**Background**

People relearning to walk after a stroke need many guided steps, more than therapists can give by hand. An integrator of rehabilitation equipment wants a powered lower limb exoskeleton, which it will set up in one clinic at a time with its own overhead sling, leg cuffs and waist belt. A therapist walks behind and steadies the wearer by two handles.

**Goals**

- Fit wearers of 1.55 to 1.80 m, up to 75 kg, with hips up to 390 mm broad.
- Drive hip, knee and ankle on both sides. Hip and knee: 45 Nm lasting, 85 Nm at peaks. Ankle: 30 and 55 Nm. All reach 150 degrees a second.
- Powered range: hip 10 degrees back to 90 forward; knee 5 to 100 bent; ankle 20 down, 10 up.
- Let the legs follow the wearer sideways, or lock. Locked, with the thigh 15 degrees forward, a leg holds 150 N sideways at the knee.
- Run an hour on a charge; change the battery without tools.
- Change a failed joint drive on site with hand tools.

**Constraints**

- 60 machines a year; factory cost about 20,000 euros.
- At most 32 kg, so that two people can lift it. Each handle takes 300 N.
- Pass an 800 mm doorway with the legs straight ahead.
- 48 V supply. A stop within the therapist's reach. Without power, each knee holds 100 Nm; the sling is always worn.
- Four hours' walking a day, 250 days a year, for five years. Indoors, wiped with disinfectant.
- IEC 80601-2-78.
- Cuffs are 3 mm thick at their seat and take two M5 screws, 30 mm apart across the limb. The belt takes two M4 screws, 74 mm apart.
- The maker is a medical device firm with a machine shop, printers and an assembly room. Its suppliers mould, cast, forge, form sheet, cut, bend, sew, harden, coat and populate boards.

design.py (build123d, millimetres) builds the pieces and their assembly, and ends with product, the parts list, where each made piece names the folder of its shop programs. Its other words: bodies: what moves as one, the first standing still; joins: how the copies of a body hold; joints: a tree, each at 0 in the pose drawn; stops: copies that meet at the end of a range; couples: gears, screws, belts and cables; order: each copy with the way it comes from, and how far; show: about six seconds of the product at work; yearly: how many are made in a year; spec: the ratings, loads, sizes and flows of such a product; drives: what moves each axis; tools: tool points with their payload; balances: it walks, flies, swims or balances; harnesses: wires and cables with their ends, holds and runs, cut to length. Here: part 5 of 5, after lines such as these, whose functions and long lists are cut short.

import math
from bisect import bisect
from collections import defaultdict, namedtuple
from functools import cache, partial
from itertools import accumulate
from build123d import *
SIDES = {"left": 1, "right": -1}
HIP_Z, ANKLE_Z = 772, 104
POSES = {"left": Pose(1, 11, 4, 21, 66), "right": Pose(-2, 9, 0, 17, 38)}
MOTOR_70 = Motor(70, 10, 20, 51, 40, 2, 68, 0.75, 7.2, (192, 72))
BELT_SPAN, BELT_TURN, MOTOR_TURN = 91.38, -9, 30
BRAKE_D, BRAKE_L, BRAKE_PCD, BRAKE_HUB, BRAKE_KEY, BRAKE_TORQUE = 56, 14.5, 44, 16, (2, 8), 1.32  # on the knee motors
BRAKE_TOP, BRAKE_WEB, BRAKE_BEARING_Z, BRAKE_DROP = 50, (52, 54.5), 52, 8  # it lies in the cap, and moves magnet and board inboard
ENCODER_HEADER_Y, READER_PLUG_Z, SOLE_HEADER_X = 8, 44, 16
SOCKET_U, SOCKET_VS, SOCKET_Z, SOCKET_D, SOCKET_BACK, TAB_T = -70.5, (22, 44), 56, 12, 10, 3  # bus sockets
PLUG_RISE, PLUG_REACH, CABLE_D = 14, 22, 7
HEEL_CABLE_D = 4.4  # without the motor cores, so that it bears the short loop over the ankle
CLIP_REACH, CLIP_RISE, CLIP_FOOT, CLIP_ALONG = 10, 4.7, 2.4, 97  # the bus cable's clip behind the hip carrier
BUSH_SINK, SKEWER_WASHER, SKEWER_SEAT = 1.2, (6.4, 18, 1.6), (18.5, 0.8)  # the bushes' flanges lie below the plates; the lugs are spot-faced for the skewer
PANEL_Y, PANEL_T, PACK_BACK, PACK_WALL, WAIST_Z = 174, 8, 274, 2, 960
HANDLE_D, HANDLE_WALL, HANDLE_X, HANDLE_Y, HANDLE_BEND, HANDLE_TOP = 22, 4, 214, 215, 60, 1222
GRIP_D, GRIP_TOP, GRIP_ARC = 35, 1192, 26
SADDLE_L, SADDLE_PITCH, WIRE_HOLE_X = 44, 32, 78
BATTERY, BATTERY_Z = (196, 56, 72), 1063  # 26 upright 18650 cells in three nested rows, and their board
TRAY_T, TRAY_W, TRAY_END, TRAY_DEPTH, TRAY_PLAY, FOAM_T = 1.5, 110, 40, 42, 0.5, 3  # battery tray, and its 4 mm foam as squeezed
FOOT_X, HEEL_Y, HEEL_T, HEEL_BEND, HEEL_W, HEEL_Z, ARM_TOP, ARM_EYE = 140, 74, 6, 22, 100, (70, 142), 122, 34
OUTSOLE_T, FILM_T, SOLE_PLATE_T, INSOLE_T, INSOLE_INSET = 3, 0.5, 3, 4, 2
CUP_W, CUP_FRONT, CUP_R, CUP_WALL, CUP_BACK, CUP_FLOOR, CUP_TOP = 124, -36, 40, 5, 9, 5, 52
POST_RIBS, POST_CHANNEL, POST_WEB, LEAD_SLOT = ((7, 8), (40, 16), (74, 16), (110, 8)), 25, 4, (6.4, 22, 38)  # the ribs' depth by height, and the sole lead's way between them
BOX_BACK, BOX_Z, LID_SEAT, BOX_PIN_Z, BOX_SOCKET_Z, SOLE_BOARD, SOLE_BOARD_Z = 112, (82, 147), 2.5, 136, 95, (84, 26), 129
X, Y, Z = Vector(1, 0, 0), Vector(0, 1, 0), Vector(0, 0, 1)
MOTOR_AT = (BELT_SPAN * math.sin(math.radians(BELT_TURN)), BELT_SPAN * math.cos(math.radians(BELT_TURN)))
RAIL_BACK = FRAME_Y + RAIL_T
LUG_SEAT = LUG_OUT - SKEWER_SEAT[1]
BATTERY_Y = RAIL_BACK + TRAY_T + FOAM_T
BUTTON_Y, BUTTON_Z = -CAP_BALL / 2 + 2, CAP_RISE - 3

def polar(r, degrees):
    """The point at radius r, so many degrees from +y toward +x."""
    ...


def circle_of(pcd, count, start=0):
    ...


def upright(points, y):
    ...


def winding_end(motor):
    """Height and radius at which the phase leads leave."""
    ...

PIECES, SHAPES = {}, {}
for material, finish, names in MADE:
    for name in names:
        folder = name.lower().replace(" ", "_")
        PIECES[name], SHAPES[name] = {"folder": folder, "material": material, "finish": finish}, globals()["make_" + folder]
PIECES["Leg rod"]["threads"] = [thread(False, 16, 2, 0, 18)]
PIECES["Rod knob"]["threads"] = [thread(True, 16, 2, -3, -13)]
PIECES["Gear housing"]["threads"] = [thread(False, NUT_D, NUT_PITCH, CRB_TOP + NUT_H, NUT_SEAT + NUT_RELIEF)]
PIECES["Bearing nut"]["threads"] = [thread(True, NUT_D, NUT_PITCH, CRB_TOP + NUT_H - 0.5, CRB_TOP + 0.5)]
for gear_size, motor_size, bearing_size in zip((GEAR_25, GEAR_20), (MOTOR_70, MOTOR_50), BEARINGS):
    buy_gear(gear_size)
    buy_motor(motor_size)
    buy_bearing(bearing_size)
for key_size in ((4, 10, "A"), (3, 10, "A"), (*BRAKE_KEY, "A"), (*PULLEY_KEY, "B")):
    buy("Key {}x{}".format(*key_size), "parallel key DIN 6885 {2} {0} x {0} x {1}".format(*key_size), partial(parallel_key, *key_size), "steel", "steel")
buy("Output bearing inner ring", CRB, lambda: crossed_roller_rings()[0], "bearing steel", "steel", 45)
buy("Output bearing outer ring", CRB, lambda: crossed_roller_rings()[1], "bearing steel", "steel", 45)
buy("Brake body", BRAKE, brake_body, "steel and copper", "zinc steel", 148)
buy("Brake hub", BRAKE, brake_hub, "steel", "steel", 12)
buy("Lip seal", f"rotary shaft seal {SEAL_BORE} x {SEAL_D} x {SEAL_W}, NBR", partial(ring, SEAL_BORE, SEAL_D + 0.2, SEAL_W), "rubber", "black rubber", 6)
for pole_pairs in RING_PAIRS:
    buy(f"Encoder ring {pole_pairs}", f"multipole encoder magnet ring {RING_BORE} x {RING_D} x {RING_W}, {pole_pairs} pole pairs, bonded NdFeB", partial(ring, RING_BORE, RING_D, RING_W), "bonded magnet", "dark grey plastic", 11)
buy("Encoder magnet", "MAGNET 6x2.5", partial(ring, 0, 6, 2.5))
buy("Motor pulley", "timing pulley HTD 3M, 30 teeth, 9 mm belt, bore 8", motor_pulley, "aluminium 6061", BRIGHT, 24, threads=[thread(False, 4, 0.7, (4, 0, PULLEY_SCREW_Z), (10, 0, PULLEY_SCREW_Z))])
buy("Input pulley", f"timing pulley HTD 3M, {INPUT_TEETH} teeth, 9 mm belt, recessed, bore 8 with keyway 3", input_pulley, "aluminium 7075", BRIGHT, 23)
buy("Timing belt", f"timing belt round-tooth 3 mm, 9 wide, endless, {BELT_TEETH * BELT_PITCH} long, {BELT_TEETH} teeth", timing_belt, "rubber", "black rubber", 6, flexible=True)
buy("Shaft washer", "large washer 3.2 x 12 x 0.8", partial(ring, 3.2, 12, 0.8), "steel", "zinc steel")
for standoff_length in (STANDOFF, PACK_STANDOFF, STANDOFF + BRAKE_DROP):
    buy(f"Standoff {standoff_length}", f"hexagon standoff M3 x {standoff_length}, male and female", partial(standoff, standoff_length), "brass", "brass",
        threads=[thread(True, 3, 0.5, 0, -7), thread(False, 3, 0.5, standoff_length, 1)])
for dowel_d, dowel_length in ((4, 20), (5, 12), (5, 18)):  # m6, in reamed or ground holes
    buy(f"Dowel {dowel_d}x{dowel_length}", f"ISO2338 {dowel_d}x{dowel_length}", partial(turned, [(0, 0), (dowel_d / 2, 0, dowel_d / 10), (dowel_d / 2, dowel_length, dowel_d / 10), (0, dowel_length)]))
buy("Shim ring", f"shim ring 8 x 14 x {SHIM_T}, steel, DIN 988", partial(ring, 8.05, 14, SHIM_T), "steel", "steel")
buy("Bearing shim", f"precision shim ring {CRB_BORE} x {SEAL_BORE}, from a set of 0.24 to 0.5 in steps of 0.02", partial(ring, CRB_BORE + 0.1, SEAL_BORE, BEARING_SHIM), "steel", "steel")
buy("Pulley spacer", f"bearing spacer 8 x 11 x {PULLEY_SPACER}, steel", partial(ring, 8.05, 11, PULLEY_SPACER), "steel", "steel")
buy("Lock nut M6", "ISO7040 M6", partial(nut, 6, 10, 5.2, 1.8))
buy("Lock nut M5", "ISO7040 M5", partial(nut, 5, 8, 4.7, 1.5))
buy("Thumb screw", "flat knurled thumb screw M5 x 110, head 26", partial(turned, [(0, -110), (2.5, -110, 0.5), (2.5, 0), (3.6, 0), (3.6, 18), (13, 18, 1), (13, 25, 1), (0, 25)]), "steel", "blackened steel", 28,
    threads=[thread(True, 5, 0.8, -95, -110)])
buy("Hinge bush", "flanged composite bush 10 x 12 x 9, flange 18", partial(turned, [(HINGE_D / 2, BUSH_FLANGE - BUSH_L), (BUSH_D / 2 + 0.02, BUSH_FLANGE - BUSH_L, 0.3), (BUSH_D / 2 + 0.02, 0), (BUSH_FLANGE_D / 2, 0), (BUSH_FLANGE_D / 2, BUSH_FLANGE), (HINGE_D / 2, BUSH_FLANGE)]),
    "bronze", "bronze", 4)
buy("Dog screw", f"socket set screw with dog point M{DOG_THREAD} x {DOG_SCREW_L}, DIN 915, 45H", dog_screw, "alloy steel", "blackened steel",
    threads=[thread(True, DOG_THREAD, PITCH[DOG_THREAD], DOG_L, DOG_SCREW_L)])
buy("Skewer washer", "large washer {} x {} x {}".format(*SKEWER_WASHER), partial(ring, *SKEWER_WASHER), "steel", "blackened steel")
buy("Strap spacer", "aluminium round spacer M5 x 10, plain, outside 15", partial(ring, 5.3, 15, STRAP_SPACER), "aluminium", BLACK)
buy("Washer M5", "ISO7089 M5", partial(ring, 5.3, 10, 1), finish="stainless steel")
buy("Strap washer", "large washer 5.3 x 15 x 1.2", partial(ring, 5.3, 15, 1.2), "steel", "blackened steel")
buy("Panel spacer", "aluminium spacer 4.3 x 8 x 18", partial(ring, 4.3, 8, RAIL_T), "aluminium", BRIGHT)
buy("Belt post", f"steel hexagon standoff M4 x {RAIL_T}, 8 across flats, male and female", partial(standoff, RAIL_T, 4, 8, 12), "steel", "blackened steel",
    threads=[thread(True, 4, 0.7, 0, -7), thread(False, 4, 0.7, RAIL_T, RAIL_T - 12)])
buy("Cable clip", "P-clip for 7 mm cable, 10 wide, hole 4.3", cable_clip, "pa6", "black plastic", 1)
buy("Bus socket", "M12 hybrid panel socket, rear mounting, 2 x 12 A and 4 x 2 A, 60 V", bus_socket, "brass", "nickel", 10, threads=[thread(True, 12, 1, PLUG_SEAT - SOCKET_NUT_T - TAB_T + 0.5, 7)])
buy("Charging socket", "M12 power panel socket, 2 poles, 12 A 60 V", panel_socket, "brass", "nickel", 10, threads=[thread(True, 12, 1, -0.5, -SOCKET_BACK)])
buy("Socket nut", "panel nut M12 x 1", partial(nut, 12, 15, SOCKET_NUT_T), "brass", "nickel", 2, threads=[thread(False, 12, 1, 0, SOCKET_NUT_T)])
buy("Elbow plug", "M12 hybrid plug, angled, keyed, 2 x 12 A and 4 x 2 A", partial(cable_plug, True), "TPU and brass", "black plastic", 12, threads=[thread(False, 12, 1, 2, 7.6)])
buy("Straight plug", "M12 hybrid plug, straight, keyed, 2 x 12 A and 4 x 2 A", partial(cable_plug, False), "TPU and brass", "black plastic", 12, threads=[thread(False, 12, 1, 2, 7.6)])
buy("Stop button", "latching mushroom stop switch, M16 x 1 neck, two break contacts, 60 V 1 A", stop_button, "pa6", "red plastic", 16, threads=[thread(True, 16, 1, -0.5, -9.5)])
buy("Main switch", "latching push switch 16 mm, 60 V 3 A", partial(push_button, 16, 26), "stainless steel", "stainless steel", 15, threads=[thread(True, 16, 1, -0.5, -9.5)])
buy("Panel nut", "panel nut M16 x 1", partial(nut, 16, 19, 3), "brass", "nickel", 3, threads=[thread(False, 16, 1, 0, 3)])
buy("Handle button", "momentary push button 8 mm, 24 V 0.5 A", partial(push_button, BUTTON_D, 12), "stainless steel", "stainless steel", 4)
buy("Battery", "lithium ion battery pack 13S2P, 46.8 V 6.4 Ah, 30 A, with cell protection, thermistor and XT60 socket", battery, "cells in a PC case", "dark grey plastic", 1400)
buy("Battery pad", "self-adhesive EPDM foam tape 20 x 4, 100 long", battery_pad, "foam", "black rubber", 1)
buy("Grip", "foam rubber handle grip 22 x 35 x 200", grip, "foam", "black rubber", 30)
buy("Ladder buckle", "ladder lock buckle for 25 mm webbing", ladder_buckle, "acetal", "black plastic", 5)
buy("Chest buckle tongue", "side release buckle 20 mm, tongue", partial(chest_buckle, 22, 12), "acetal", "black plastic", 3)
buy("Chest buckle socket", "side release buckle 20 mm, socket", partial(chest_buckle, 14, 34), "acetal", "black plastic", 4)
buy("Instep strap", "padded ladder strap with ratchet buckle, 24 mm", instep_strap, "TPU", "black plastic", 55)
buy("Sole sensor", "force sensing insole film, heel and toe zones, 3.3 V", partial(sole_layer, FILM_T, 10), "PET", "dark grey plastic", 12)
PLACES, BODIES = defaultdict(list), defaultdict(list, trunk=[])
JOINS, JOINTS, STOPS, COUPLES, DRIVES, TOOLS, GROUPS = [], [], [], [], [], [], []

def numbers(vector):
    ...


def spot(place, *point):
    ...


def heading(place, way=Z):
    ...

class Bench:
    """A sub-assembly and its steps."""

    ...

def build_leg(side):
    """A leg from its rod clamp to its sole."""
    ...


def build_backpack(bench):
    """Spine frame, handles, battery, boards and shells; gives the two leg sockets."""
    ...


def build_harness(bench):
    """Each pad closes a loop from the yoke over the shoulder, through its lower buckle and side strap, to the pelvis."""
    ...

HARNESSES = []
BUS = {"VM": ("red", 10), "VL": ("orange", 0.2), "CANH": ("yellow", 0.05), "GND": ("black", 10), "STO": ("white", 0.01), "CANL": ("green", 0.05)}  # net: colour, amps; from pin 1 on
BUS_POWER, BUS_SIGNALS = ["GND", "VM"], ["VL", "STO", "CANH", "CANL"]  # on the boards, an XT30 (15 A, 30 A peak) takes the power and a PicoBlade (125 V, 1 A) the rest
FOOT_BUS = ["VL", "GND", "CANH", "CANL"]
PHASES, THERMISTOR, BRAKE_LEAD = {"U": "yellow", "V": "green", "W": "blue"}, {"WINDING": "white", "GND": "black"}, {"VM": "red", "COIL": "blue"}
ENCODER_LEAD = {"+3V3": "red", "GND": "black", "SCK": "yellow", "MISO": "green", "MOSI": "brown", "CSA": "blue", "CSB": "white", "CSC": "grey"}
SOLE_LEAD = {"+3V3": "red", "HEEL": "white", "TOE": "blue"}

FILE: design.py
PACK_LINK = {"+12V": "red", "GND": "black", "AMPS": "brown", "VOLTS": "orange", "STOPPED": "white", "RUN": "blue", "CANH1": "yellow", "CANL1": "green", "CANH2": "violet", "CANL2": "grey",
             "RAIL": "pink", "BETWEEN": "brown"}


def leg_nets(nets, leg):
    """The bus on the power board, where each leg has its own fuse and CAN line."""
    return [net + leg * (net in ("VM", "CANH", "CANL")) for net in nets]


def header(board, ref):
    return {"board": board, "ref": ref}


def terminals(copy, place, by, pitch):
    """A row of leads or tabs along x, which leave toward -z."""
    return {"on": copy, "by": by, "at": numbers(place.position), "out": numbers(-heading(place)), "row": numbers(heading(place, X)), "pitch": pitch}


def socket_leads(port, count):
    back = port.place * Pos(Z=-SOCKET_BACK)
    return {"on": port.copy, "by": "lead", "at": numbers(back.position), "out": numbers(-heading(back)), "pins": {str(k): numbers(spot(back, *p)) for k, p in enumerate(circle_of(4.4, count), 1)}}


def harness(name, after, start, end, run, holds=None, cover=None, **content):
    run = ["a", *(step if isinstance(step, (int, str)) else numbers(step) for step in run), "b"]
    HARNESSES.append({"name": name.capitalize(), **({"after": after} if after else {}), "ends": {"a": start, "b": end}, "holds": holds or {}, "runs": [{"via": run, "cover": cover} if cover else run], **content})


def pin_for_pin(colours, size, amps, first=1):
    return [[net, f"a.{k}", f"b.{k}", f"{size} {colour}", amps] for k, (net, colour) in enumerate(colours.items(), first)]


def bus_wires(nets, leg=""):
    """From a board's header to a bus socket. No wire carries more than the first."""
    amps = [min(BUS[net][1], BUS[nets[0]][1]) for net in nets]
    return [[name, f"a.{k}", f"b.{list(BUS).index(net) + 1}", f"AWG{16 if load > 1 else 26} PTFE {BUS[net][0]}", load] for k, (net, name, load) in enumerate(zip(nets, leg_nets(nets, leg), amps), 1)]


def wire_socket(name, after, port, board, refs, runs, keyed, leg=""):
    """A bus socket's two power leads and its four signal leads, each with their own plug."""
    for part, nets, ref, run in zip(("power", "signals"), (BUS_POWER, BUS_SIGNALS), refs, runs):
        harness(f"{name} {part}", after, header(board, ref) | {"keyed": keyed}, socket_leads(port, len(BUS)), run, wires=bus_wires(nets, leg))


def wire_drive(name, frame, after, ports, motor, board, reader, windings, brake):
    can_at, (z, r) = frame.moved(*MOTOR_AT, turn=MOTOR_TURN), winding_end(motor)
    ways = ([60, frame.at(-38, 42, 48)], [76, frame.at(-36, 40, 48)]), ([46], [62])
    for port, refs, which, runs in zip(ports, (("J1", "J7"), ("J2", "J8"))[::frame.hand], ("far", "near"), ways):
        wire_socket(f"{name} {which} socket", after, port, board, refs, runs, "both bus headers are alike, and either serves")
    harness(f"{name} motor", after, header(board, "J3") | {"amps": 8.5, "fitted_in_place": True}, terminals(windings, can_at(0, r, z, 180), "lead", 2.2), [26 + BRAKE_DROP * bool(brake)],
            wires=pin_for_pin(PHASES, f"AWG{18 if motor is MOTOR_70 else 22} PTFE", motor.amps) + pin_for_pin(THERMISTOR, "AWG26 PTFE", 0.01, 4))
    if brake:
        harness(f"{name} brake", after, header(board, "J6"), terminals(brake, can_at() * Pos(5.5, 24.5, BRAKE_TOP - BRAKE_L) * Rot(Z=90), "lead", 1.5), [18], wires=pin_for_pin(BRAKE_LEAD, "AWG26 PTFE", 0.15))
    harness(f"{name} encoders", after, header(board, "J4" if frame.hand > 0 else "J5"), header(reader, "J1"), [44], wires=pin_for_pin(ENCODER_LEAD, "AWG28", 0.03))


def wire_foot(side, foot, after, port, board, film):
    way, behind = foot.hand * SOLE_HEADER_X, HEEL_Y + POST_WEB + 1.6
    harness(f"{side} heel socket", after, header(board, "J1"), socket_leads(port, 6), [50, foot.at(-way, HEEL_Y + 20, BOX_SOCKET_Z + 2)], wires=bus_wires(FOOT_BUS))
    tape = {"by": "tape", "on": f"Heel post-{list(SIDES).index(side) + 1}", "at": numbers(foot.at(0, behind, CUP_TOP + 8)), "along": [0, 0, 1]}
    harness(f"{side} sole", tape["on"], terminals(film, foot.facing((0, HEEL_Y - POST_WEB / 2, OUTSOLE_T + FILM_T), -Z, X), "lead", 1), header(board, "J2") | {"fitted_in_place": True},
            [65, foot.at(0, HEEL_Y + POST_WEB / 2, sum(LEAD_SLOT[1:]) / 2), "tape", 85], {"tape": tape}, "sleeve", wires=pin_for_pin(SOLE_LEAD, "AWG28", 0.01))


def wire_backpack(after, pack, controller, power, stop, switch, charge, ports, buttons):
    """What runs between the two halves of the backpack is taped to the right end of the battery tray, clear of the door."""
    behind, beside = BATTERY_Y + BATTERY[1], -BATTERY[0] / 2 - TRAY_PLAY - TRAY_T
    taped = lambda depth, d: {"tape": {"by": "tape", "on": "Battery tray-1", "at": [beside - d / 2, RAIL_BACK + depth, BATTERY_Z], "along": [0, 0, 1]}}
    outlet = {"on": pack, "by": "XT60", "at": [76, behind - 18, BATTERY_Z - BATTERY[2] / 2], "out": [0, 0, -1], "row": [-1, 0, 0]}
    harness("battery", after, header(power, "J1"), outlet, [175, (52, behind - 4, WAIST_Z - 30)], wires=pin_for_pin({"GND": "black", "BAT": "red"}, "AWG12 silicone", 20))
    harness("board link", after, header(controller, "J1"), header(power, "J7"), [175, (-90, 240, 1122), "tape", 245, (-80, 244, 985)], taped(36, 6), "braid", wires=pin_for_pin(PACK_LINK, "AWG26", 0.3))
    harness("stop button", after, terminals(stop.copy, stop.place * Pos(Z=-30), "lead", 3), header(power, "J5"), [310, (70, 226, 1120), (-85, 226, 1114), "tape", 280, (-80, 236, 985)], taped(27, 4.6), "braid",
            wires=[[net, f"a.{k}", f"b.{k}", f"AWG24 {colour}", 0.05] for k, (net, colour) in enumerate((("+12V", "red"), ("STO", "white"), ("+12V", "red"), ("COIL", "grey")), 1)])
    harness("main switch", after, terminals(switch.copy, switch.place * Pos(Z=-26), "lead", 3), header(power, "J6"), [160, (-112, 222, 1150), "tape", 200, (-88, 232, 975)], taped(20, 3), "twisted",
            wires=pin_for_pin({"AUX": "red", "VL": "orange"}, "AWG24", 0.5))
    harness("charging socket", after, header(power, "J4"), socket_leads(charge, 2), [190, (0, behind - 22, HIP_Z)], wires=pin_for_pin({"CHARGE": "red", "GND": "black"}, "AWG20 silicone", 2))
    for (side, sign), ref, signals, leg, (up, over) in zip(SIDES.items(), ("J2", "J3"), ("J8", "J9"), "12", ((685, 215), (550, 140))):
        runs = [[length, (sign * x, behind - 18, HIP_Z + 25)] for length, x in ((125, 44), (140, 32))]
        wire_socket(f"{side} leg socket", after, ports[side], power, (ref, signals), runs, "each lead reaches its own side only", leg)
        bend = [(HANDLE_X - HANDLE_BEND + x, WAIST_Z + HANDLE_BEND + z) for x, z in (polar(HANDLE_BEND, turn) for turn in (90, 120, 150, 180))]
        way = [*upright([(HANDLE_X, GRIP_TOP), *bend, (WIRE_HOLE_X + 12, WAIST_Z)], HANDLE_Y), (WIRE_HOLE_X, HANDLE_Y + 10, WAIST_Z), (WIRE_HOLE_X - 6, HANDLE_Y + 24, WAIST_Z + 14)]
        harness(f"{side} handle button", after, terminals(buttons[sign < 0], Plane((sign * HANDLE_X, HANDLE_Y + BUTTON_Y + 12, GRIP_TOP + BUTTON_Z), X, -Y).location, "lead", 2),
                header(controller, ref) | {"fitted_in_place": True, "keyed": "each lead reaches its own header only"},
                [up, *((sign * x, y, z) for x, y, z in way), (-92, 216, 1000), "tape", over, (-90, 216, 1125)], taped(11 + 3 * sign, 2.6),
                wires=pin_for_pin({side.upper(): "white", "GND": "black"}, "AWG26", 0.01))


def plugged(port, way=None):
    """Screws a cable's plug on a socket: an elbow that points this way, or a straight one."""
    place = Plane(port.place.position, x_dir=way, z_dir=heading(port.place)).location if way else port.place
    plug = FINAL.put("Elbow plug" if way else "Straight plug", place, heading(place), 15, port.body)
    tip, out = (spot(place, PLUG_REACH, 0, PLUG_RISE), way) if way else (spot(place, 0, 0, PLUG_RISE + PLUG_REACH - 6), heading(place))
    return {"on": port.copy, "drawn": plug, "by": "M12 power 6", "at": numbers(tip), "out": numbers(out), "amps": 12}


# Each bus cable: which way its two elbows point (degrees from along the link toward outboard), its length, and the loop that it hangs in
# A pelvis cable starts from its clip, which is tilted down; None is a straight plug. The loops have slack for the longest legs
LOOPS = {
    "left": ((40, None, 295, [(285, 135, 700), (280, 185, 700)]), (-45, 0, 360, [(195, 100, 690), (225, 130, 630)]),
             (-70, -5, 530, [(190, 90, 440), (180, 200, 300), (240, 150, 215)]), (165, 135, 185, [(225, 110, 48)])),
    "right": ((20, 90, 255, [(-322, 112, 735), (-360, 100, 700)]), (0, 0, 345, [(-285, 160, 590)]),
              (125, 5, 440, [(-315, 80, 390), (-355, 175, 280), (-305, 140, 190)]), (165, 135, 185, [(-225, 110, 48)]))}


def bus_cable(nets, d):
    """These nets of the bus, pin for pin between two plugs. No core carries more than the first."""
    loads = {net: min(BUS[net][1], BUS[nets[0]][1]) for net in nets}
    cores = [[net, str(k), str(k), BUS[net][0] + " 1.5 mm2" * (loads[net] > 1), loads[net]] for k, net in enumerate(BUS, 1) if net in nets]
    return [{"kind": f"{len(nets)}x0.14 screened robot cable", "d": d, "from": "a", "to": "b", "cores": cores}]


def wire_leg(side, leg, pack_port):
    elbow = lambda drive, k, turn: plugged(drive.ports[k], None if turn is None else drive.frame.way((0, *polar(1, turn)[::-1])))
    pelvis, thigh, shank, heel = LOOPS[side]
    clip = {"clip": {"by": leg.clip.copy, "at": numbers(spot(leg.clip.place, 0, CLIP_REACH, CLIP_RISE)), "along": numbers(heading(leg.clip.place, X))}}
    cable = bus_cable(list(BUS), CABLE_D)  # a hybrid cable, 2 x 1.5 and 4 x 0.14
    harness(f"{side} pelvis cable", None, plugged(pack_port), elbow(leg.hip, 0, pelvis[1]), [175, "clip", pelvis[2], *pelvis[3]], clip, cables=cable)
    for name, loop, start, end in (("thigh", thigh, elbow(leg.hip, 1, thigh[0]), elbow(leg.knee, 1, thigh[1])), ("shank", shank, elbow(leg.knee, 0, shank[0]), elbow(leg.ankle, 1, shank[1]))):
        harness(f"{side} {name} cable", None, start, end, [loop[2], *loop[3]], cables=cable)
    outboard, up = polar(1, heel[1])
    start, end = elbow(leg.ankle, 0, heel[0]), plugged(leg.foot_port, leg.ankle.frame.way(Z) * outboard + Z * up)
    harness(f"{side} heel cable", None, start | {"keyed": "both ankle sockets are alike, and either serves"}, end, [heel[2], *heel[3]], cables=bus_cable(FOOT_BUS, HEEL_CABLE_D))


FINAL = Bench("exoskeleton", "trunk")
LEGS = {side: build_leg(side) for side in SIDES}
PACK_PORTS = build_backpack(FINAL)
for leg_side, built in LEGS.items():
    FINAL.take(built.bench, -Y, 80)
    FINAL.steps += built.lock_steps
    FINAL.lever(round(2 * LUG_SEAT + SKEWER_WASHER[2]) + 8, built.clamp_at.facing((0, 0, -LUG_SEAT), -Z, (-0.4, 1, 0)))
    FINAL.put("Skewer washer", built.clamp_at(z=LUG_SEAT), Z, 15)
    FINAL.put("Lock nut M6", built.clamp_at(z=LUG_SEAT + SKEWER_WASHER[2]), Z, 15)
    wire_leg(leg_side, built, PACK_PORTS[leg_side])
build_harness(FINAL)

if __name__ == "__main__":
    piece = {name: shape() for name, shape in SHAPES.items() if name in PLACES}
    assembly = Compound(children=[
        *[place * piece["Left hip outer shell"] for place in PLACES["Left hip outer shell"]],  # Left hip outer shell
        *[place * piece["Left hip inner shell"] for place in PLACES["Left hip inner shell"]],  # Left hip inner shell
        *[place * piece["Left knee outer shell"] for place in PLACES["Left knee outer shell"]],  # Left knee outer shell
        *[place * piece["Left knee inner shell"] for place in PLACES["Left knee inner shell"]],  # Left knee inner shell
        *[place * piece["Left ankle outer shell"] for place in PLACES["Left ankle outer shell"]],  # Left ankle outer shell
        *[place * piece["Left ankle inner shell"] for place in PLACES["Left ankle inner shell"]],  # Left ankle inner shell
        *[place * piece["Right hip outer shell"] for place in PLACES["Right hip outer shell"]],  # Right hip outer shell
        *[place * piece["Right hip inner shell"] for place in PLACES["Right hip inner shell"]],  # Right hip inner shell
        *[place * piece["Right knee outer shell"] for place in PLACES["Right knee outer shell"]],  # Right knee outer shell
        *[place * piece["Right knee inner shell"] for place in PLACES["Right knee inner shell"]],  # Right knee inner shell
        *[place * piece["Right ankle outer shell"] for place in PLACES["Right ankle outer shell"]],  # Right ankle outer shell
        *[place * piece["Right ankle inner shell"] for place in PLACES["Right ankle inner shell"]],  # Right ankle inner shell
        *[place * piece["Front panel"] for place in PLACES["Front panel"]],  # Front panel
        *[place * piece["Lumbar panel"] for place in PLACES["Lumbar panel"]],  # Lumbar panel
        *[place * piece["Upper housing"] for place in PLACES["Upper housing"]],  # Upper housing
        *[place * piece["Lumbar housing"] for place in PLACES["Lumbar housing"]],  # Lumbar housing
        *[place * piece["Socket plate"] for place in PLACES["Socket plate"]],  # Socket plate
        *[place * piece["Battery door"] for place in PLACES["Battery door"]],  # Battery door
        *[place * piece["Hip outer frame"] for place in PLACES["Hip outer frame"]],  # Hip outer frame
        *[place * piece["Hip inner frame"] for place in PLACES["Hip inner frame"]],  # Hip inner frame
        *[place * piece["Hip end frame"] for place in PLACES["Hip end frame"]],  # Hip end frame
        *[place * piece["Knee outer frame"] for place in PLACES["Knee outer frame"]],  # Knee outer frame
        *[place * piece["Knee inner frame"] for place in PLACES["Knee inner frame"]],  # Knee inner frame
        *[place * piece["Knee end frame"] for place in PLACES["Knee end frame"]],  # Knee end frame
        *[place * piece["Ankle outer frame"] for place in PLACES["Ankle outer frame"]],  # Ankle outer frame
        *[place * piece["Ankle inner frame"] for place in PLACES["Ankle inner frame"]],  # Ankle inner frame
        *[place * piece["Ankle end frame"] for place in PLACES["Ankle end frame"]],  # Ankle end frame
        *[place * piece["Screw block"] for place in PLACES["Screw block"]],  # Screw block
        *[place * piece["Cover foot"] for place in PLACES["Cover foot"]],  # Cover foot
        *[place * piece["Handle cap"] for place in PLACES["Handle cap"]],  # Handle cap
        *[place * piece["Heel box"] for place in PLACES["Heel box"]],  # Heel box
        *[place * piece["Heel lid"] for place in PLACES["Heel lid"]],  # Heel lid
        *[place * piece["Drive chassis A"] for place in PLACES["Drive chassis A"]],  # Drive chassis A
        *[place * piece["Drive chassis B"] for place in PLACES["Drive chassis B"]],  # Drive chassis B
        *[place * piece["Left ankle chassis"] for place in PLACES["Left ankle chassis"]],  # Left ankle chassis
        *[place * piece["Right ankle chassis"] for place in PLACES["Right ankle chassis"]],  # Right ankle chassis
        *[place * piece["Left hip carrier"] for place in PLACES["Left hip carrier"]],  # Left hip carrier
        *[place * piece["Right hip carrier"] for place in PLACES["Right hip carrier"]],  # Right hip carrier
        *[place * piece["Left knee plate"] for place in PLACES["Left knee plate"]],  # Left knee plate
        *[place * piece["Right knee plate"] for place in PLACES["Right knee plate"]],  # Right knee plate
        *[place * piece["Ankle disc"] for place in PLACES["Ankle disc"]],  # Ankle disc
        *[place * piece["Rod sleeve A"] for place in PLACES["Rod sleeve A"]],  # Rod sleeve A
        *[place * piece["Rod sleeve B"] for place in PLACES["Rod sleeve B"]],  # Rod sleeve B
        *[place * piece["Left knee socket"] for place in PLACES["Left knee socket"]],  # Left knee socket
        *[place * piece["Right knee socket"] for place in PLACES["Right knee socket"]],  # Right knee socket
        *[place * piece["Left shank socket"] for place in PLACES["Left shank socket"]],  # Left shank socket
        *[place * piece["Right shank socket"] for place in PLACES["Right shank socket"]],  # Right shank socket
        *[place * piece["Rod clamp"] for place in PLACES["Rod clamp"]],  # Rod clamp
        *[place * piece["Hinge bracket"] for place in PLACES["Hinge bracket"]],  # Hinge bracket
        *[place * piece["Heel post"] for place in PLACES["Heel post"]],  # Heel post
        *[place * piece["Cuff block"] for place in PLACES["Cuff block"]],  # Cuff block
        *[place * piece["Cuff bar"] for place in PLACES["Cuff bar"]],  # Cuff bar
        *[place * piece["Cuff spacer"] for place in PLACES["Cuff spacer"]],  # Cuff spacer
        *[place * piece["Pelvis block"] for place in PLACES["Pelvis block"]],  # Pelvis block
        *[place * piece["Sole plate"] for place in PLACES["Sole plate"]],  # Sole plate
        *[place * piece["Left heel bracket"] for place in PLACES["Left heel bracket"]],  # Left heel bracket
        *[place * piece["Right heel bracket"] for place in PLACES["Right heel bracket"]],  # Right heel bracket
        *[place * piece["Heel cup"] for place in PLACES["Heel cup"]],  # Heel cup
        *[place * piece["Gear housing"] for place in PLACES["Gear housing"]],  # Gear housing
        *[place * piece["Output hub"] for place in PLACES["Output hub"]],  # Output hub
        *[place * piece["Drive flange"] for place in PLACES["Drive flange"]],  # Drive flange
        *[place * piece["Ankle drive flange"] for place in PLACES["Ankle drive flange"]],  # Ankle drive flange
        *[place * piece["Bearing nut"] for place in PLACES["Bearing nut"]],  # Bearing nut
        *[place * piece["Rotor hub"] for place in PLACES["Rotor hub"]],  # Rotor hub
        *[place * piece["Ankle rotor hub"] for place in PLACES["Ankle rotor hub"]],  # Ankle rotor hub
        *[place * piece["Leg rod"] for place in PLACES["Leg rod"]],  # Leg rod
        *[place * piece["Pelvis rod"] for place in PLACES["Pelvis rod"]],  # Pelvis rod
        *[place * piece["Spine rail"] for place in PLACES["Spine rail"]],  # Spine rail
        *[place * piece["Clamp spacer"] for place in PLACES["Clamp spacer"]],  # Clamp spacer
        *[place * piece["Cuff shoe"] for place in PLACES["Cuff shoe"]],  # Cuff shoe
        *[place * piece["Handle saddle"] for place in PLACES["Handle saddle"]],  # Handle saddle
        *[place * piece["Socket angle"] for place in PLACES["Socket angle"]],  # Socket angle
        *[place * piece["Motor can"] for place in PLACES["Motor can"]],  # Motor can
        *[place * piece["Ankle motor can"] for place in PLACES["Ankle motor can"]],  # Ankle motor can
        *[place * piece["Motor cap"] for place in PLACES["Motor cap"]],  # Motor cap
        *[place * piece["Ankle motor cap"] for place in PLACES["Ankle motor cap"]],  # Ankle motor cap
        *[place * piece["Rod knob"] for place in PLACES["Rod knob"]],  # Rod knob
        *[place * piece["Knee motor cap"] for place in PLACES["Knee motor cap"]],  # Knee motor cap
        *[place * piece["Bearing cover"] for place in PLACES["Bearing cover"]],  # Bearing cover
        *[place * piece["Ankle bearing cover"] for place in PLACES["Ankle bearing cover"]],  # Ankle bearing cover
        *[place * piece["Lock boss"] for place in PLACES["Lock boss"]],  # Lock boss
        *[place * piece["Lock bracket"] for place in PLACES["Lock bracket"]],  # Lock bracket
        *[place * piece["Handle tube"] for place in PLACES["Handle tube"]],  # Handle tube
        *[place * piece["Back plate"] for place in PLACES["Back plate"]],  # Back plate
        *[place * piece["Battery tray"] for place in PLACES["Battery tray"]],  # Battery tray
        *[place * piece["Torsion spring"] for place in PLACES["Torsion spring"]],  # Torsion spring
        *[place * piece["Ankle torsion spring"] for place in PLACES["Ankle torsion spring"]],  # Ankle torsion spring
        *[place * piece["Hinge sleeve"] for place in PLACES["Hinge sleeve"]],  # Hinge sleeve
        *[place * piece["Clamp friction plate"] for place in PLACES["Clamp friction plate"]],  # Clamp friction plate
        *[place * piece["Lug friction plate"] for place in PLACES["Lug friction plate"]],  # Lug friction plate
        *[place * piece["Guide key"] for place in PLACES["Guide key"]],  # Guide key
        *[place * piece["Input shaft"] for place in PLACES["Input shaft"]],  # Input shaft
        *[place * piece["Ankle input shaft"] for place in PLACES["Ankle input shaft"]],  # Ankle input shaft
        *[place * piece["Seal collar"] for place in PLACES["Seal collar"]],  # Seal collar
        *[place * piece["Motor shaft"] for place in PLACES["Motor shaft"]],  # Motor shaft
        *[place * piece["Knee motor shaft"] for place in PLACES["Knee motor shaft"]],  # Knee motor shaft
        *[place * piece["Cuff catch"] for place in PLACES["Cuff catch"]],  # Cuff catch
        *[place * piece["Outsole"] for place in PLACES["Outsole"]],  # Outsole
        *[place * piece["Insole"] for place in PLACES["Insole"]],  # Insole
        *[place * piece["Heel pad"] for place in PLACES["Heel pad"]],  # Heel pad
        *[place * piece["Side hook tape"] for place in PLACES["Side hook tape"]],  # Side hook tape
        *[place * piece["Middle hook tape"] for place in PLACES["Middle hook tape"]],  # Middle hook tape
        *[place * piece["Top hook tape"] for place in PLACES["Top hook tape"]],  # Top hook tape
        *[place * piece["Toe hook tape"] for place in PLACES["Toe hook tape"]],  # Toe hook tape
        *[place * piece["Toe loop tape"] for place in PLACES["Toe loop tape"]],  # Toe loop tape
        *[place * piece["Toe pull tab"] for place in PLACES["Toe pull tab"]],  # Toe pull tab
        *[place * piece["Strap patch"] for place in PLACES["Strap patch"]],  # Strap patch
        *[place * piece["Chest keeper"] for place in PLACES["Chest keeper"]],  # Chest keeper
        *[place * piece["Lifter tab"] for place in PLACES["Lifter tab"]],  # Lifter tab
        *[place * piece["Lifter strap"] for place in PLACES["Lifter strap"]],  # Lifter strap
        *[place * piece["Left side strap"] for place in PLACES["Left side strap"]],  # Left side strap
        *[place * piece["Right side strap"] for place in PLACES["Right side strap"]],  # Right side strap
        *[place * piece["Pad tab"] for place in PLACES["Pad tab"]],  # Pad tab
        *[place * piece["Chest strap"] for place in PLACES["Chest strap"]],  # Chest strap
        *[place * piece["Chest tab"] for place in PLACES["Chest tab"]],  # Chest tab
        *[place * piece["Toe strap"] for place in PLACES["Toe strap"]],  # Toe strap
        *[place * piece["Toe tongue"] for place in PLACES["Toe tongue"]],  # Toe tongue
        *[place * piece["Left shoulder pad"] for place in PLACES["Left shoulder pad"]],  # Left shoulder pad
        *[place * piece["Right shoulder pad"] for place in PLACES["Right shoulder pad"]],  # Right shoulder pad
        *[place * piece["Inner pad binding"] for place in PLACES["Inner pad binding"]],  # Inner pad binding
        *[place * piece["Outer pad binding"] for place in PLACES["Outer pad binding"]],  # Outer pad binding
        *[place * piece["Harness yoke"] for place in PLACES["Harness yoke"]],  # Harness yoke
        *[place * piece["Drive board"] for place in PLACES["Drive board"]],  # Drive board
        *[place * piece["Encoder board"] for place in PLACES["Encoder board"]],  # Encoder board
        *[place * piece["Sole board"] for place in PLACES["Sole board"]],  # Sole board
        *[place * piece["Controller board"] for place in PLACES["Controller board"]],  # Controller board
        *[place * piece["Power board"] for place in PLACES["Power board"]],  # Power board
        *[place * piece["Circular spline 25"] for place in PLACES["Circular spline 25"]],  # Circular spline 25
        *[place * piece["Flexspline 25"] for place in PLACES["Flexspline 25"]],  # Flexspline 25
        *[place * piece["Wave generator 25"] for place in PLACES["Wave generator 25"]],  # Wave generator 25
        *[place * piece["Stator 70"] for place in PLACES["Stator 70"]],  # Stator 70
        *[place * piece["Rotor 70"] for place in PLACES["Rotor 70"]],  # Rotor 70
        *[place * piece["Bearing 686 inner ring"] for place in PLACES["Bearing 686 inner ring"]],  # Bearing 686 inner ring
        *[place * piece["Bearing 686 outer ring"] for place in PLACES["Bearing 686 outer ring"]],  # Bearing 686 outer ring
        *[place * piece["Circular spline 20"] for place in PLACES["Circular spline 20"]],  # Circular spline 20
        *[place * piece["Flexspline 20"] for place in PLACES["Flexspline 20"]],  # Flexspline 20
        *[place * piece["Wave generator 20"] for place in PLACES["Wave generator 20"]],  # Wave generator 20
        *[place * piece["Stator 50"] for place in PLACES["Stator 50"]],  # Stator 50
        *[place * piece["Rotor 50"] for place in PLACES["Rotor 50"]],  # Rotor 50
        *[place * piece["Bearing 688 inner ring"] for place in PLACES["Bearing 688 inner ring"]],  # Bearing 688 inner ring
        *[place * piece["Bearing 688 outer ring"] for place in PLACES["Bearing 688 outer ring"]],  # Bearing 688 outer ring
        *[place * piece["Key 4x10"] for place in PLACES["Key 4x10"]],  # Key 4x10
        *[place * piece["Key 3x10"] for place in PLACES["Key 3x10"]],  # Key 3x10
        *[place * piece["Key 2x8"] for place in PLACES["Key 2x8"]],  # Key 2x8
        *[place * piece["Key 3x6"] for place in PLACES["Key 3x6"]],  # Key 3x6
        *[place * piece["Output bearing inner ring"] for place in PLACES["Output bearing inner ring"]],  # Output bearing inner ring
        *[place * piece["Output bearing outer ring"] for place in PLACES["Output bearing outer ring"]],  # Output bearing outer ring
        *[place * piece["Brake body"] for place in PLACES["Brake body"]],  # Brake body
        *[place * piece["Brake hub"] for place in PLACES["Brake hub"]],  # Brake hub
        *[place * piece["Lip seal"] for place in PLACES["Lip seal"]],  # Lip seal
        *[place * piece["Encoder ring 32"] for place in PLACES["Encoder ring 32"]],  # Encoder ring 32
        *[place * piece["Encoder ring 31"] for place in PLACES["Encoder ring 31"]],  # Encoder ring 31
        *[place * piece["Encoder magnet"] for place in PLACES["Encoder magnet"]],  # Encoder magnet
        *[place * piece["Motor pulley"] for place in PLACES["Motor pulley"]],  # Motor pulley
        *[place * piece["Input pulley"] for place in PLACES["Input pulley"]],  # Input pulley
        *[place * piece["Timing belt"] for place in PLACES["Timing belt"]],  # Timing belt
        *[place * piece["Shaft washer"] for place in PLACES["Shaft washer"]],  # Shaft washer
        *[place * piece["Standoff 6"] for place in PLACES["Standoff 6"]],  # Standoff 6
        *[place * piece["Standoff 8"] for place in PLACES["Standoff 8"]],  # Standoff 8
        *[place * piece["Standoff 14"] for place in PLACES["Standoff 14"]],  # Standoff 14
        *[place * piece["Dowel 4x20"] for place in PLACES["Dowel 4x20"]],  # Dowel 4x20
        *[place * piece["Dowel 5x12"] for place in PLACES["Dowel 5x12"]],  # Dowel 5x12
        *[place * piece["Dowel 5x18"] for place in PLACES["Dowel 5x18"]],  # Dowel 5x18
        *[place * piece["Shim ring"] for place in PLACES["Shim ring"]],  # Shim ring
        *[place * piece["Bearing shim"] for place in PLACES["Bearing shim"]],  # Bearing shim
        *[place * piece["Pulley spacer"] for place in PLACES["Pulley spacer"]],  # Pulley spacer
        *[place * piece["Lock nut M6"] for place in PLACES["Lock nut M6"]],  # Lock nut M6
        *[place * piece["Lock nut M5"] for place in PLACES["Lock nut M5"]],  # Lock nut M5
        *[place * piece["Thumb screw"] for place in PLACES["Thumb screw"]],  # Thumb screw
        *[place * piece["Hinge bush"] for place in PLACES["Hinge bush"]],  # Hinge bush
        *[place * piece["Dog screw"] for place in PLACES["Dog screw"]],  # Dog screw
        *[place * piece["Skewer washer"] for place in PLACES["Skewer washer"]],  # Skewer washer
        *[place * piece["Strap spacer"] for place in PLACES["Strap spacer"]],  # Strap spacer

        *[place * piece["Washer M5"] for place in PLACES["Washer M5"]],  # Washer M5
        *[place * piece["Strap washer"] for place in PLACES["Strap washer"]],  # Strap washer
        *[place * piece["Panel spacer"] for place in PLACES["Panel spacer"]],  # Panel spacer
        *[place * piece["Belt post"] for place in PLACES["Belt post"]],  # Belt post
        *[place * piece["Cable clip"] for place in PLACES["Cable clip"]],  # Cable clip
        *[place * piece["Bus socket"] for place in PLACES["Bus socket"]],  # Bus socket
        *[place * piece["Charging socket"] for place in PLACES["Charging socket"]],  # Charging socket
        *[place * piece["Socket nut"] for place in PLACES["Socket nut"]],  # Socket nut
        *[place * piece["Elbow plug"] for place in PLACES["Elbow plug"]],  # Elbow plug
        *[place * piece["Straight plug"] for place in PLACES["Straight plug"]],  # Straight plug
        *[place * piece["Stop button"] for place in PLACES["Stop button"]],  # Stop button
        *[place * piece["Main switch"] for place in PLACES["Main switch"]],  # Main switch
        *[place * piece["Panel nut"] for place in PLACES["Panel nut"]],  # Panel nut
        *[place * piece["Handle button"] for place in PLACES["Handle button"]],  # Handle button
        *[place * piece["Battery"] for place in PLACES["Battery"]],  # Battery
        *[place * piece["Battery pad"] for place in PLACES["Battery pad"]],  # Battery pad
        *[place * piece["Grip"] for place in PLACES["Grip"]],  # Grip
        *[place * piece["Ladder buckle"] for place in PLACES["Ladder buckle"]],  # Ladder buckle
        *[place * piece["Chest buckle tongue"] for place in PLACES["Chest buckle tongue"]],  # Chest buckle tongue
        *[place * piece["Chest buckle socket"] for place in PLACES["Chest buckle socket"]],  # Chest buckle socket
        *[place * piece["Instep strap"] for place in PLACES["Instep strap"]],  # Instep strap
        *[place * piece["Sole sensor"] for place in PLACES["Sole sensor"]],  # Sole sensor
        *[place * piece["Set screw M4x6"] for place in PLACES["Set screw M4x6"]],  # Set screw M4x6
        *[place * piece["Button screw M3x6"] for place in PLACES["Button screw M3x6"]],  # Button screw M3x6
        *[place * piece["Black button screw M4x16"] for place in PLACES["Black button screw M4x16"]],  # Black button screw M4x16
        *[place * piece["Black cap screw M6x20"] for place in PLACES["Black cap screw M6x20"]],  # Black cap screw M6x20
        *[place * piece["Black button screw M3x8"] for place in PLACES["Black button screw M3x8"]],  # Black button screw M3x8
        *[place * piece["Black cap screw M4x16"] for place in PLACES["Black cap screw M4x16"]],  # Black cap screw M4x16
        *[place * piece["Black cap screw M4x12"] for place in PLACES["Black cap screw M4x12"]],  # Black cap screw M4x12
        *[place * piece["Button screw M4x16"] for place in PLACES["Button screw M4x16"]],  # Button screw M4x16
        *[place * piece["Cap screw M2x4"] for place in PLACES["Cap screw M2x4"]],  # Cap screw M2x4
        *[place * piece["Black button screw M6x20"] for place in PLACES["Black button screw M6x20"]],  # Black button screw M6x20
        *[place * piece["Black cap screw M3x16"] for place in PLACES["Black cap screw M3x16"]],  # Black cap screw M3x16
        *[place * piece["Black cap screw M5x20"] for place in PLACES["Black cap screw M5x20"]],  # Black cap screw M5x20
        *[place * piece["Set screw M3x5"] for place in PLACES["Set screw M3x5"]],  # Set screw M3x5
        *[place * piece["Black cap screw M3x12"] for place in PLACES["Black cap screw M3x12"]],  # Black cap screw M3x12
        *[place * piece["Button screw M4x8"] for place in PLACES["Button screw M4x8"]],  # Button screw M4x8
        *[place * piece["Button screw M6x14"] for place in PLACES["Button screw M6x14"]],  # Button screw M6x14
        *[place * piece["Black button screw M5x14"] for place in PLACES["Black button screw M5x14"]],  # Black button screw M5x14
        *[place * piece["Tapping screw 2.9x9.5"] for place in PLACES["Tapping screw 2.9x9.5"]],  # Tapping screw 2.9x9.5
        *[place * piece["Button screw M3x8"] for place in PLACES["Button screw M3x8"]],  # Button screw M3x8
        *[place * piece["Black button screw M6x22"] for place in PLACES["Black button screw M6x22"]],  # Black button screw M6x22
        *[place * piece["Black cap screw M5x16"] for place in PLACES["Black cap screw M5x16"]],  # Black cap screw M5x16
        *[place * piece["Cam stud 28"] for place in PLACES["Cam stud 28"]],  # Cam stud 28
        *[place * piece["Cam lever 28"] for place in PLACES["Cam lever 28"]],  # Cam lever 28
        *[place * piece["Black button screw M5x20"] for place in PLACES["Black button screw M5x20"]],  # Black button screw M5x20
        *[place * piece["Cam stud 72"] for place in PLACES["Cam stud 72"]],  # Cam stud 72
        *[place * piece["Cam lever 72"] for place in PLACES["Cam lever 72"]],  # Cam lever 72
        *[place * piece["Black button screw M3x6"] for place in PLACES["Black button screw M3x6"]],  # Black button screw M3x6
        *[place * piece["Button screw M5x20"] for place in PLACES["Button screw M5x20"]],  # Button screw M5x20
        *[place * piece["Black button screw M5x8"] for place in PLACES["Black button screw M5x8"]],  # Black button screw M5x8
        *[place * piece["Button screw M5x10"] for place in PLACES["Button screw M5x10"]],  # Button screw M5x10
        *[place * piece["Black button screw M4x8"] for place in PLACES["Black button screw M4x8"]],  # Black button screw M4x8
        *[place * piece["Cam stud 98"] for place in PLACES["Cam stud 98"]],  # Cam stud 98
        *[place * piece["Cam lever 98"] for place in PLACES["Cam lever 98"]],  # Cam lever 98
        *[place * piece["Cap screw M5x16"] for place in PLACES["Cap screw M5x16"]],  # Cap screw M5x16
        *[place * piece["Countersunk screw M5x14"] for place in PLACES["Countersunk screw M5x14"]],  # Countersunk screw M5x14
        *[place * piece["Black countersunk screw M5x14"] for place in PLACES["Black countersunk screw M5x14"]],  # Black countersunk screw M5x14
        *[place * piece["Black cap screw M6x18"] for place in PLACES["Black cap screw M6x18"]],  # Black cap screw M6x18
        *[place * piece["Black cap screw M5x40"] for place in PLACES["Black cap screw M5x40"]],  # Black cap screw M5x40
        *[place * piece["Button screw M4x10"] for place in PLACES["Button screw M4x10"]],  # Button screw M4x10
        *[place * piece["Cam stud 48"] for place in PLACES["Cam stud 48"]],  # Cam stud 48
        *[place * piece["Cam lever 48"] for place in PLACES["Cam lever 48"]],  # Cam lever 48
        *[place * piece["Tapping screw 3.9x16"] for place in PLACES["Tapping screw 3.9x16"]],  # Tapping screw 3.9x16
        *[place * piece["Button screw M4x35"] for place in PLACES["Button screw M4x35"]],  # Button screw M4x35
        *[place * piece["Button screw M5x12"] for place in PLACES["Button screw M5x12"]],  # Button screw M5x12
        *[place * piece["Cam stud 114"] for place in PLACES["Cam stud 114"]],  # Cam stud 114
        *[place * piece["Cam lever 114"] for place in PLACES["Cam lever 114"]],  # Cam lever 114
        *[place * piece["Black button screw M5x25"] for place in PLACES["Black button screw M5x25"]],  # Black button screw M5x25
        *[place * piece["Button screw M5x25"] for place in PLACES["Button screw M5x25"]],  # Button screw M5x25
    ])

# One stride as hip, knee and ankle angles: heel strike, stance, push off, swing. The right leg is half a stride behind
STRIDE = ((28, 10, 0), (14, 24, 10), (-13, 20, -15), (42, 72, 5))


def gait(phase):
    moves = {}
    for (side, pose), lag in zip(POSES.items(), (0, 2)):
        standing = pose.hip, pose.knee, pose.knee - pose.hip
        angles = standing if phase is None else STRIDE[(phase + lag) % len(STRIDE)]
        moves |= {f"{side} {joint}": angle - zero for joint, angle, zero in zip(("hip", "knee", "ankle"), angles, standing)}
    return {"move": moves, "seconds": 0.75}


product = {
    "name": "Lower limb rehabilitation exoskeleton",
    "yearly": 60,
    "pieces": {name: entry for name, entry in PIECES.items() if name in PLACES},
    "bodies": dict(BODIES),
    "joins": JOINS,
    "joints": sorted(JOINTS, key=lambda joint: "range" not in joint),
    "stops": STOPS,
    "couples": COUPLES,
    "drives": DRIVES,
    "tools": TOOLS,
    "balances": True,  # it walks, but wearer and therapist keep the balance; empty, it hangs or leans
    "harnesses": HARNESSES,
    "order": GROUPS + FINAL.steps,
    "show": [gait(phase) for phase in (*range(3, 10), None)],
    "spec": {"grams": 30000, "volts": 48},
}
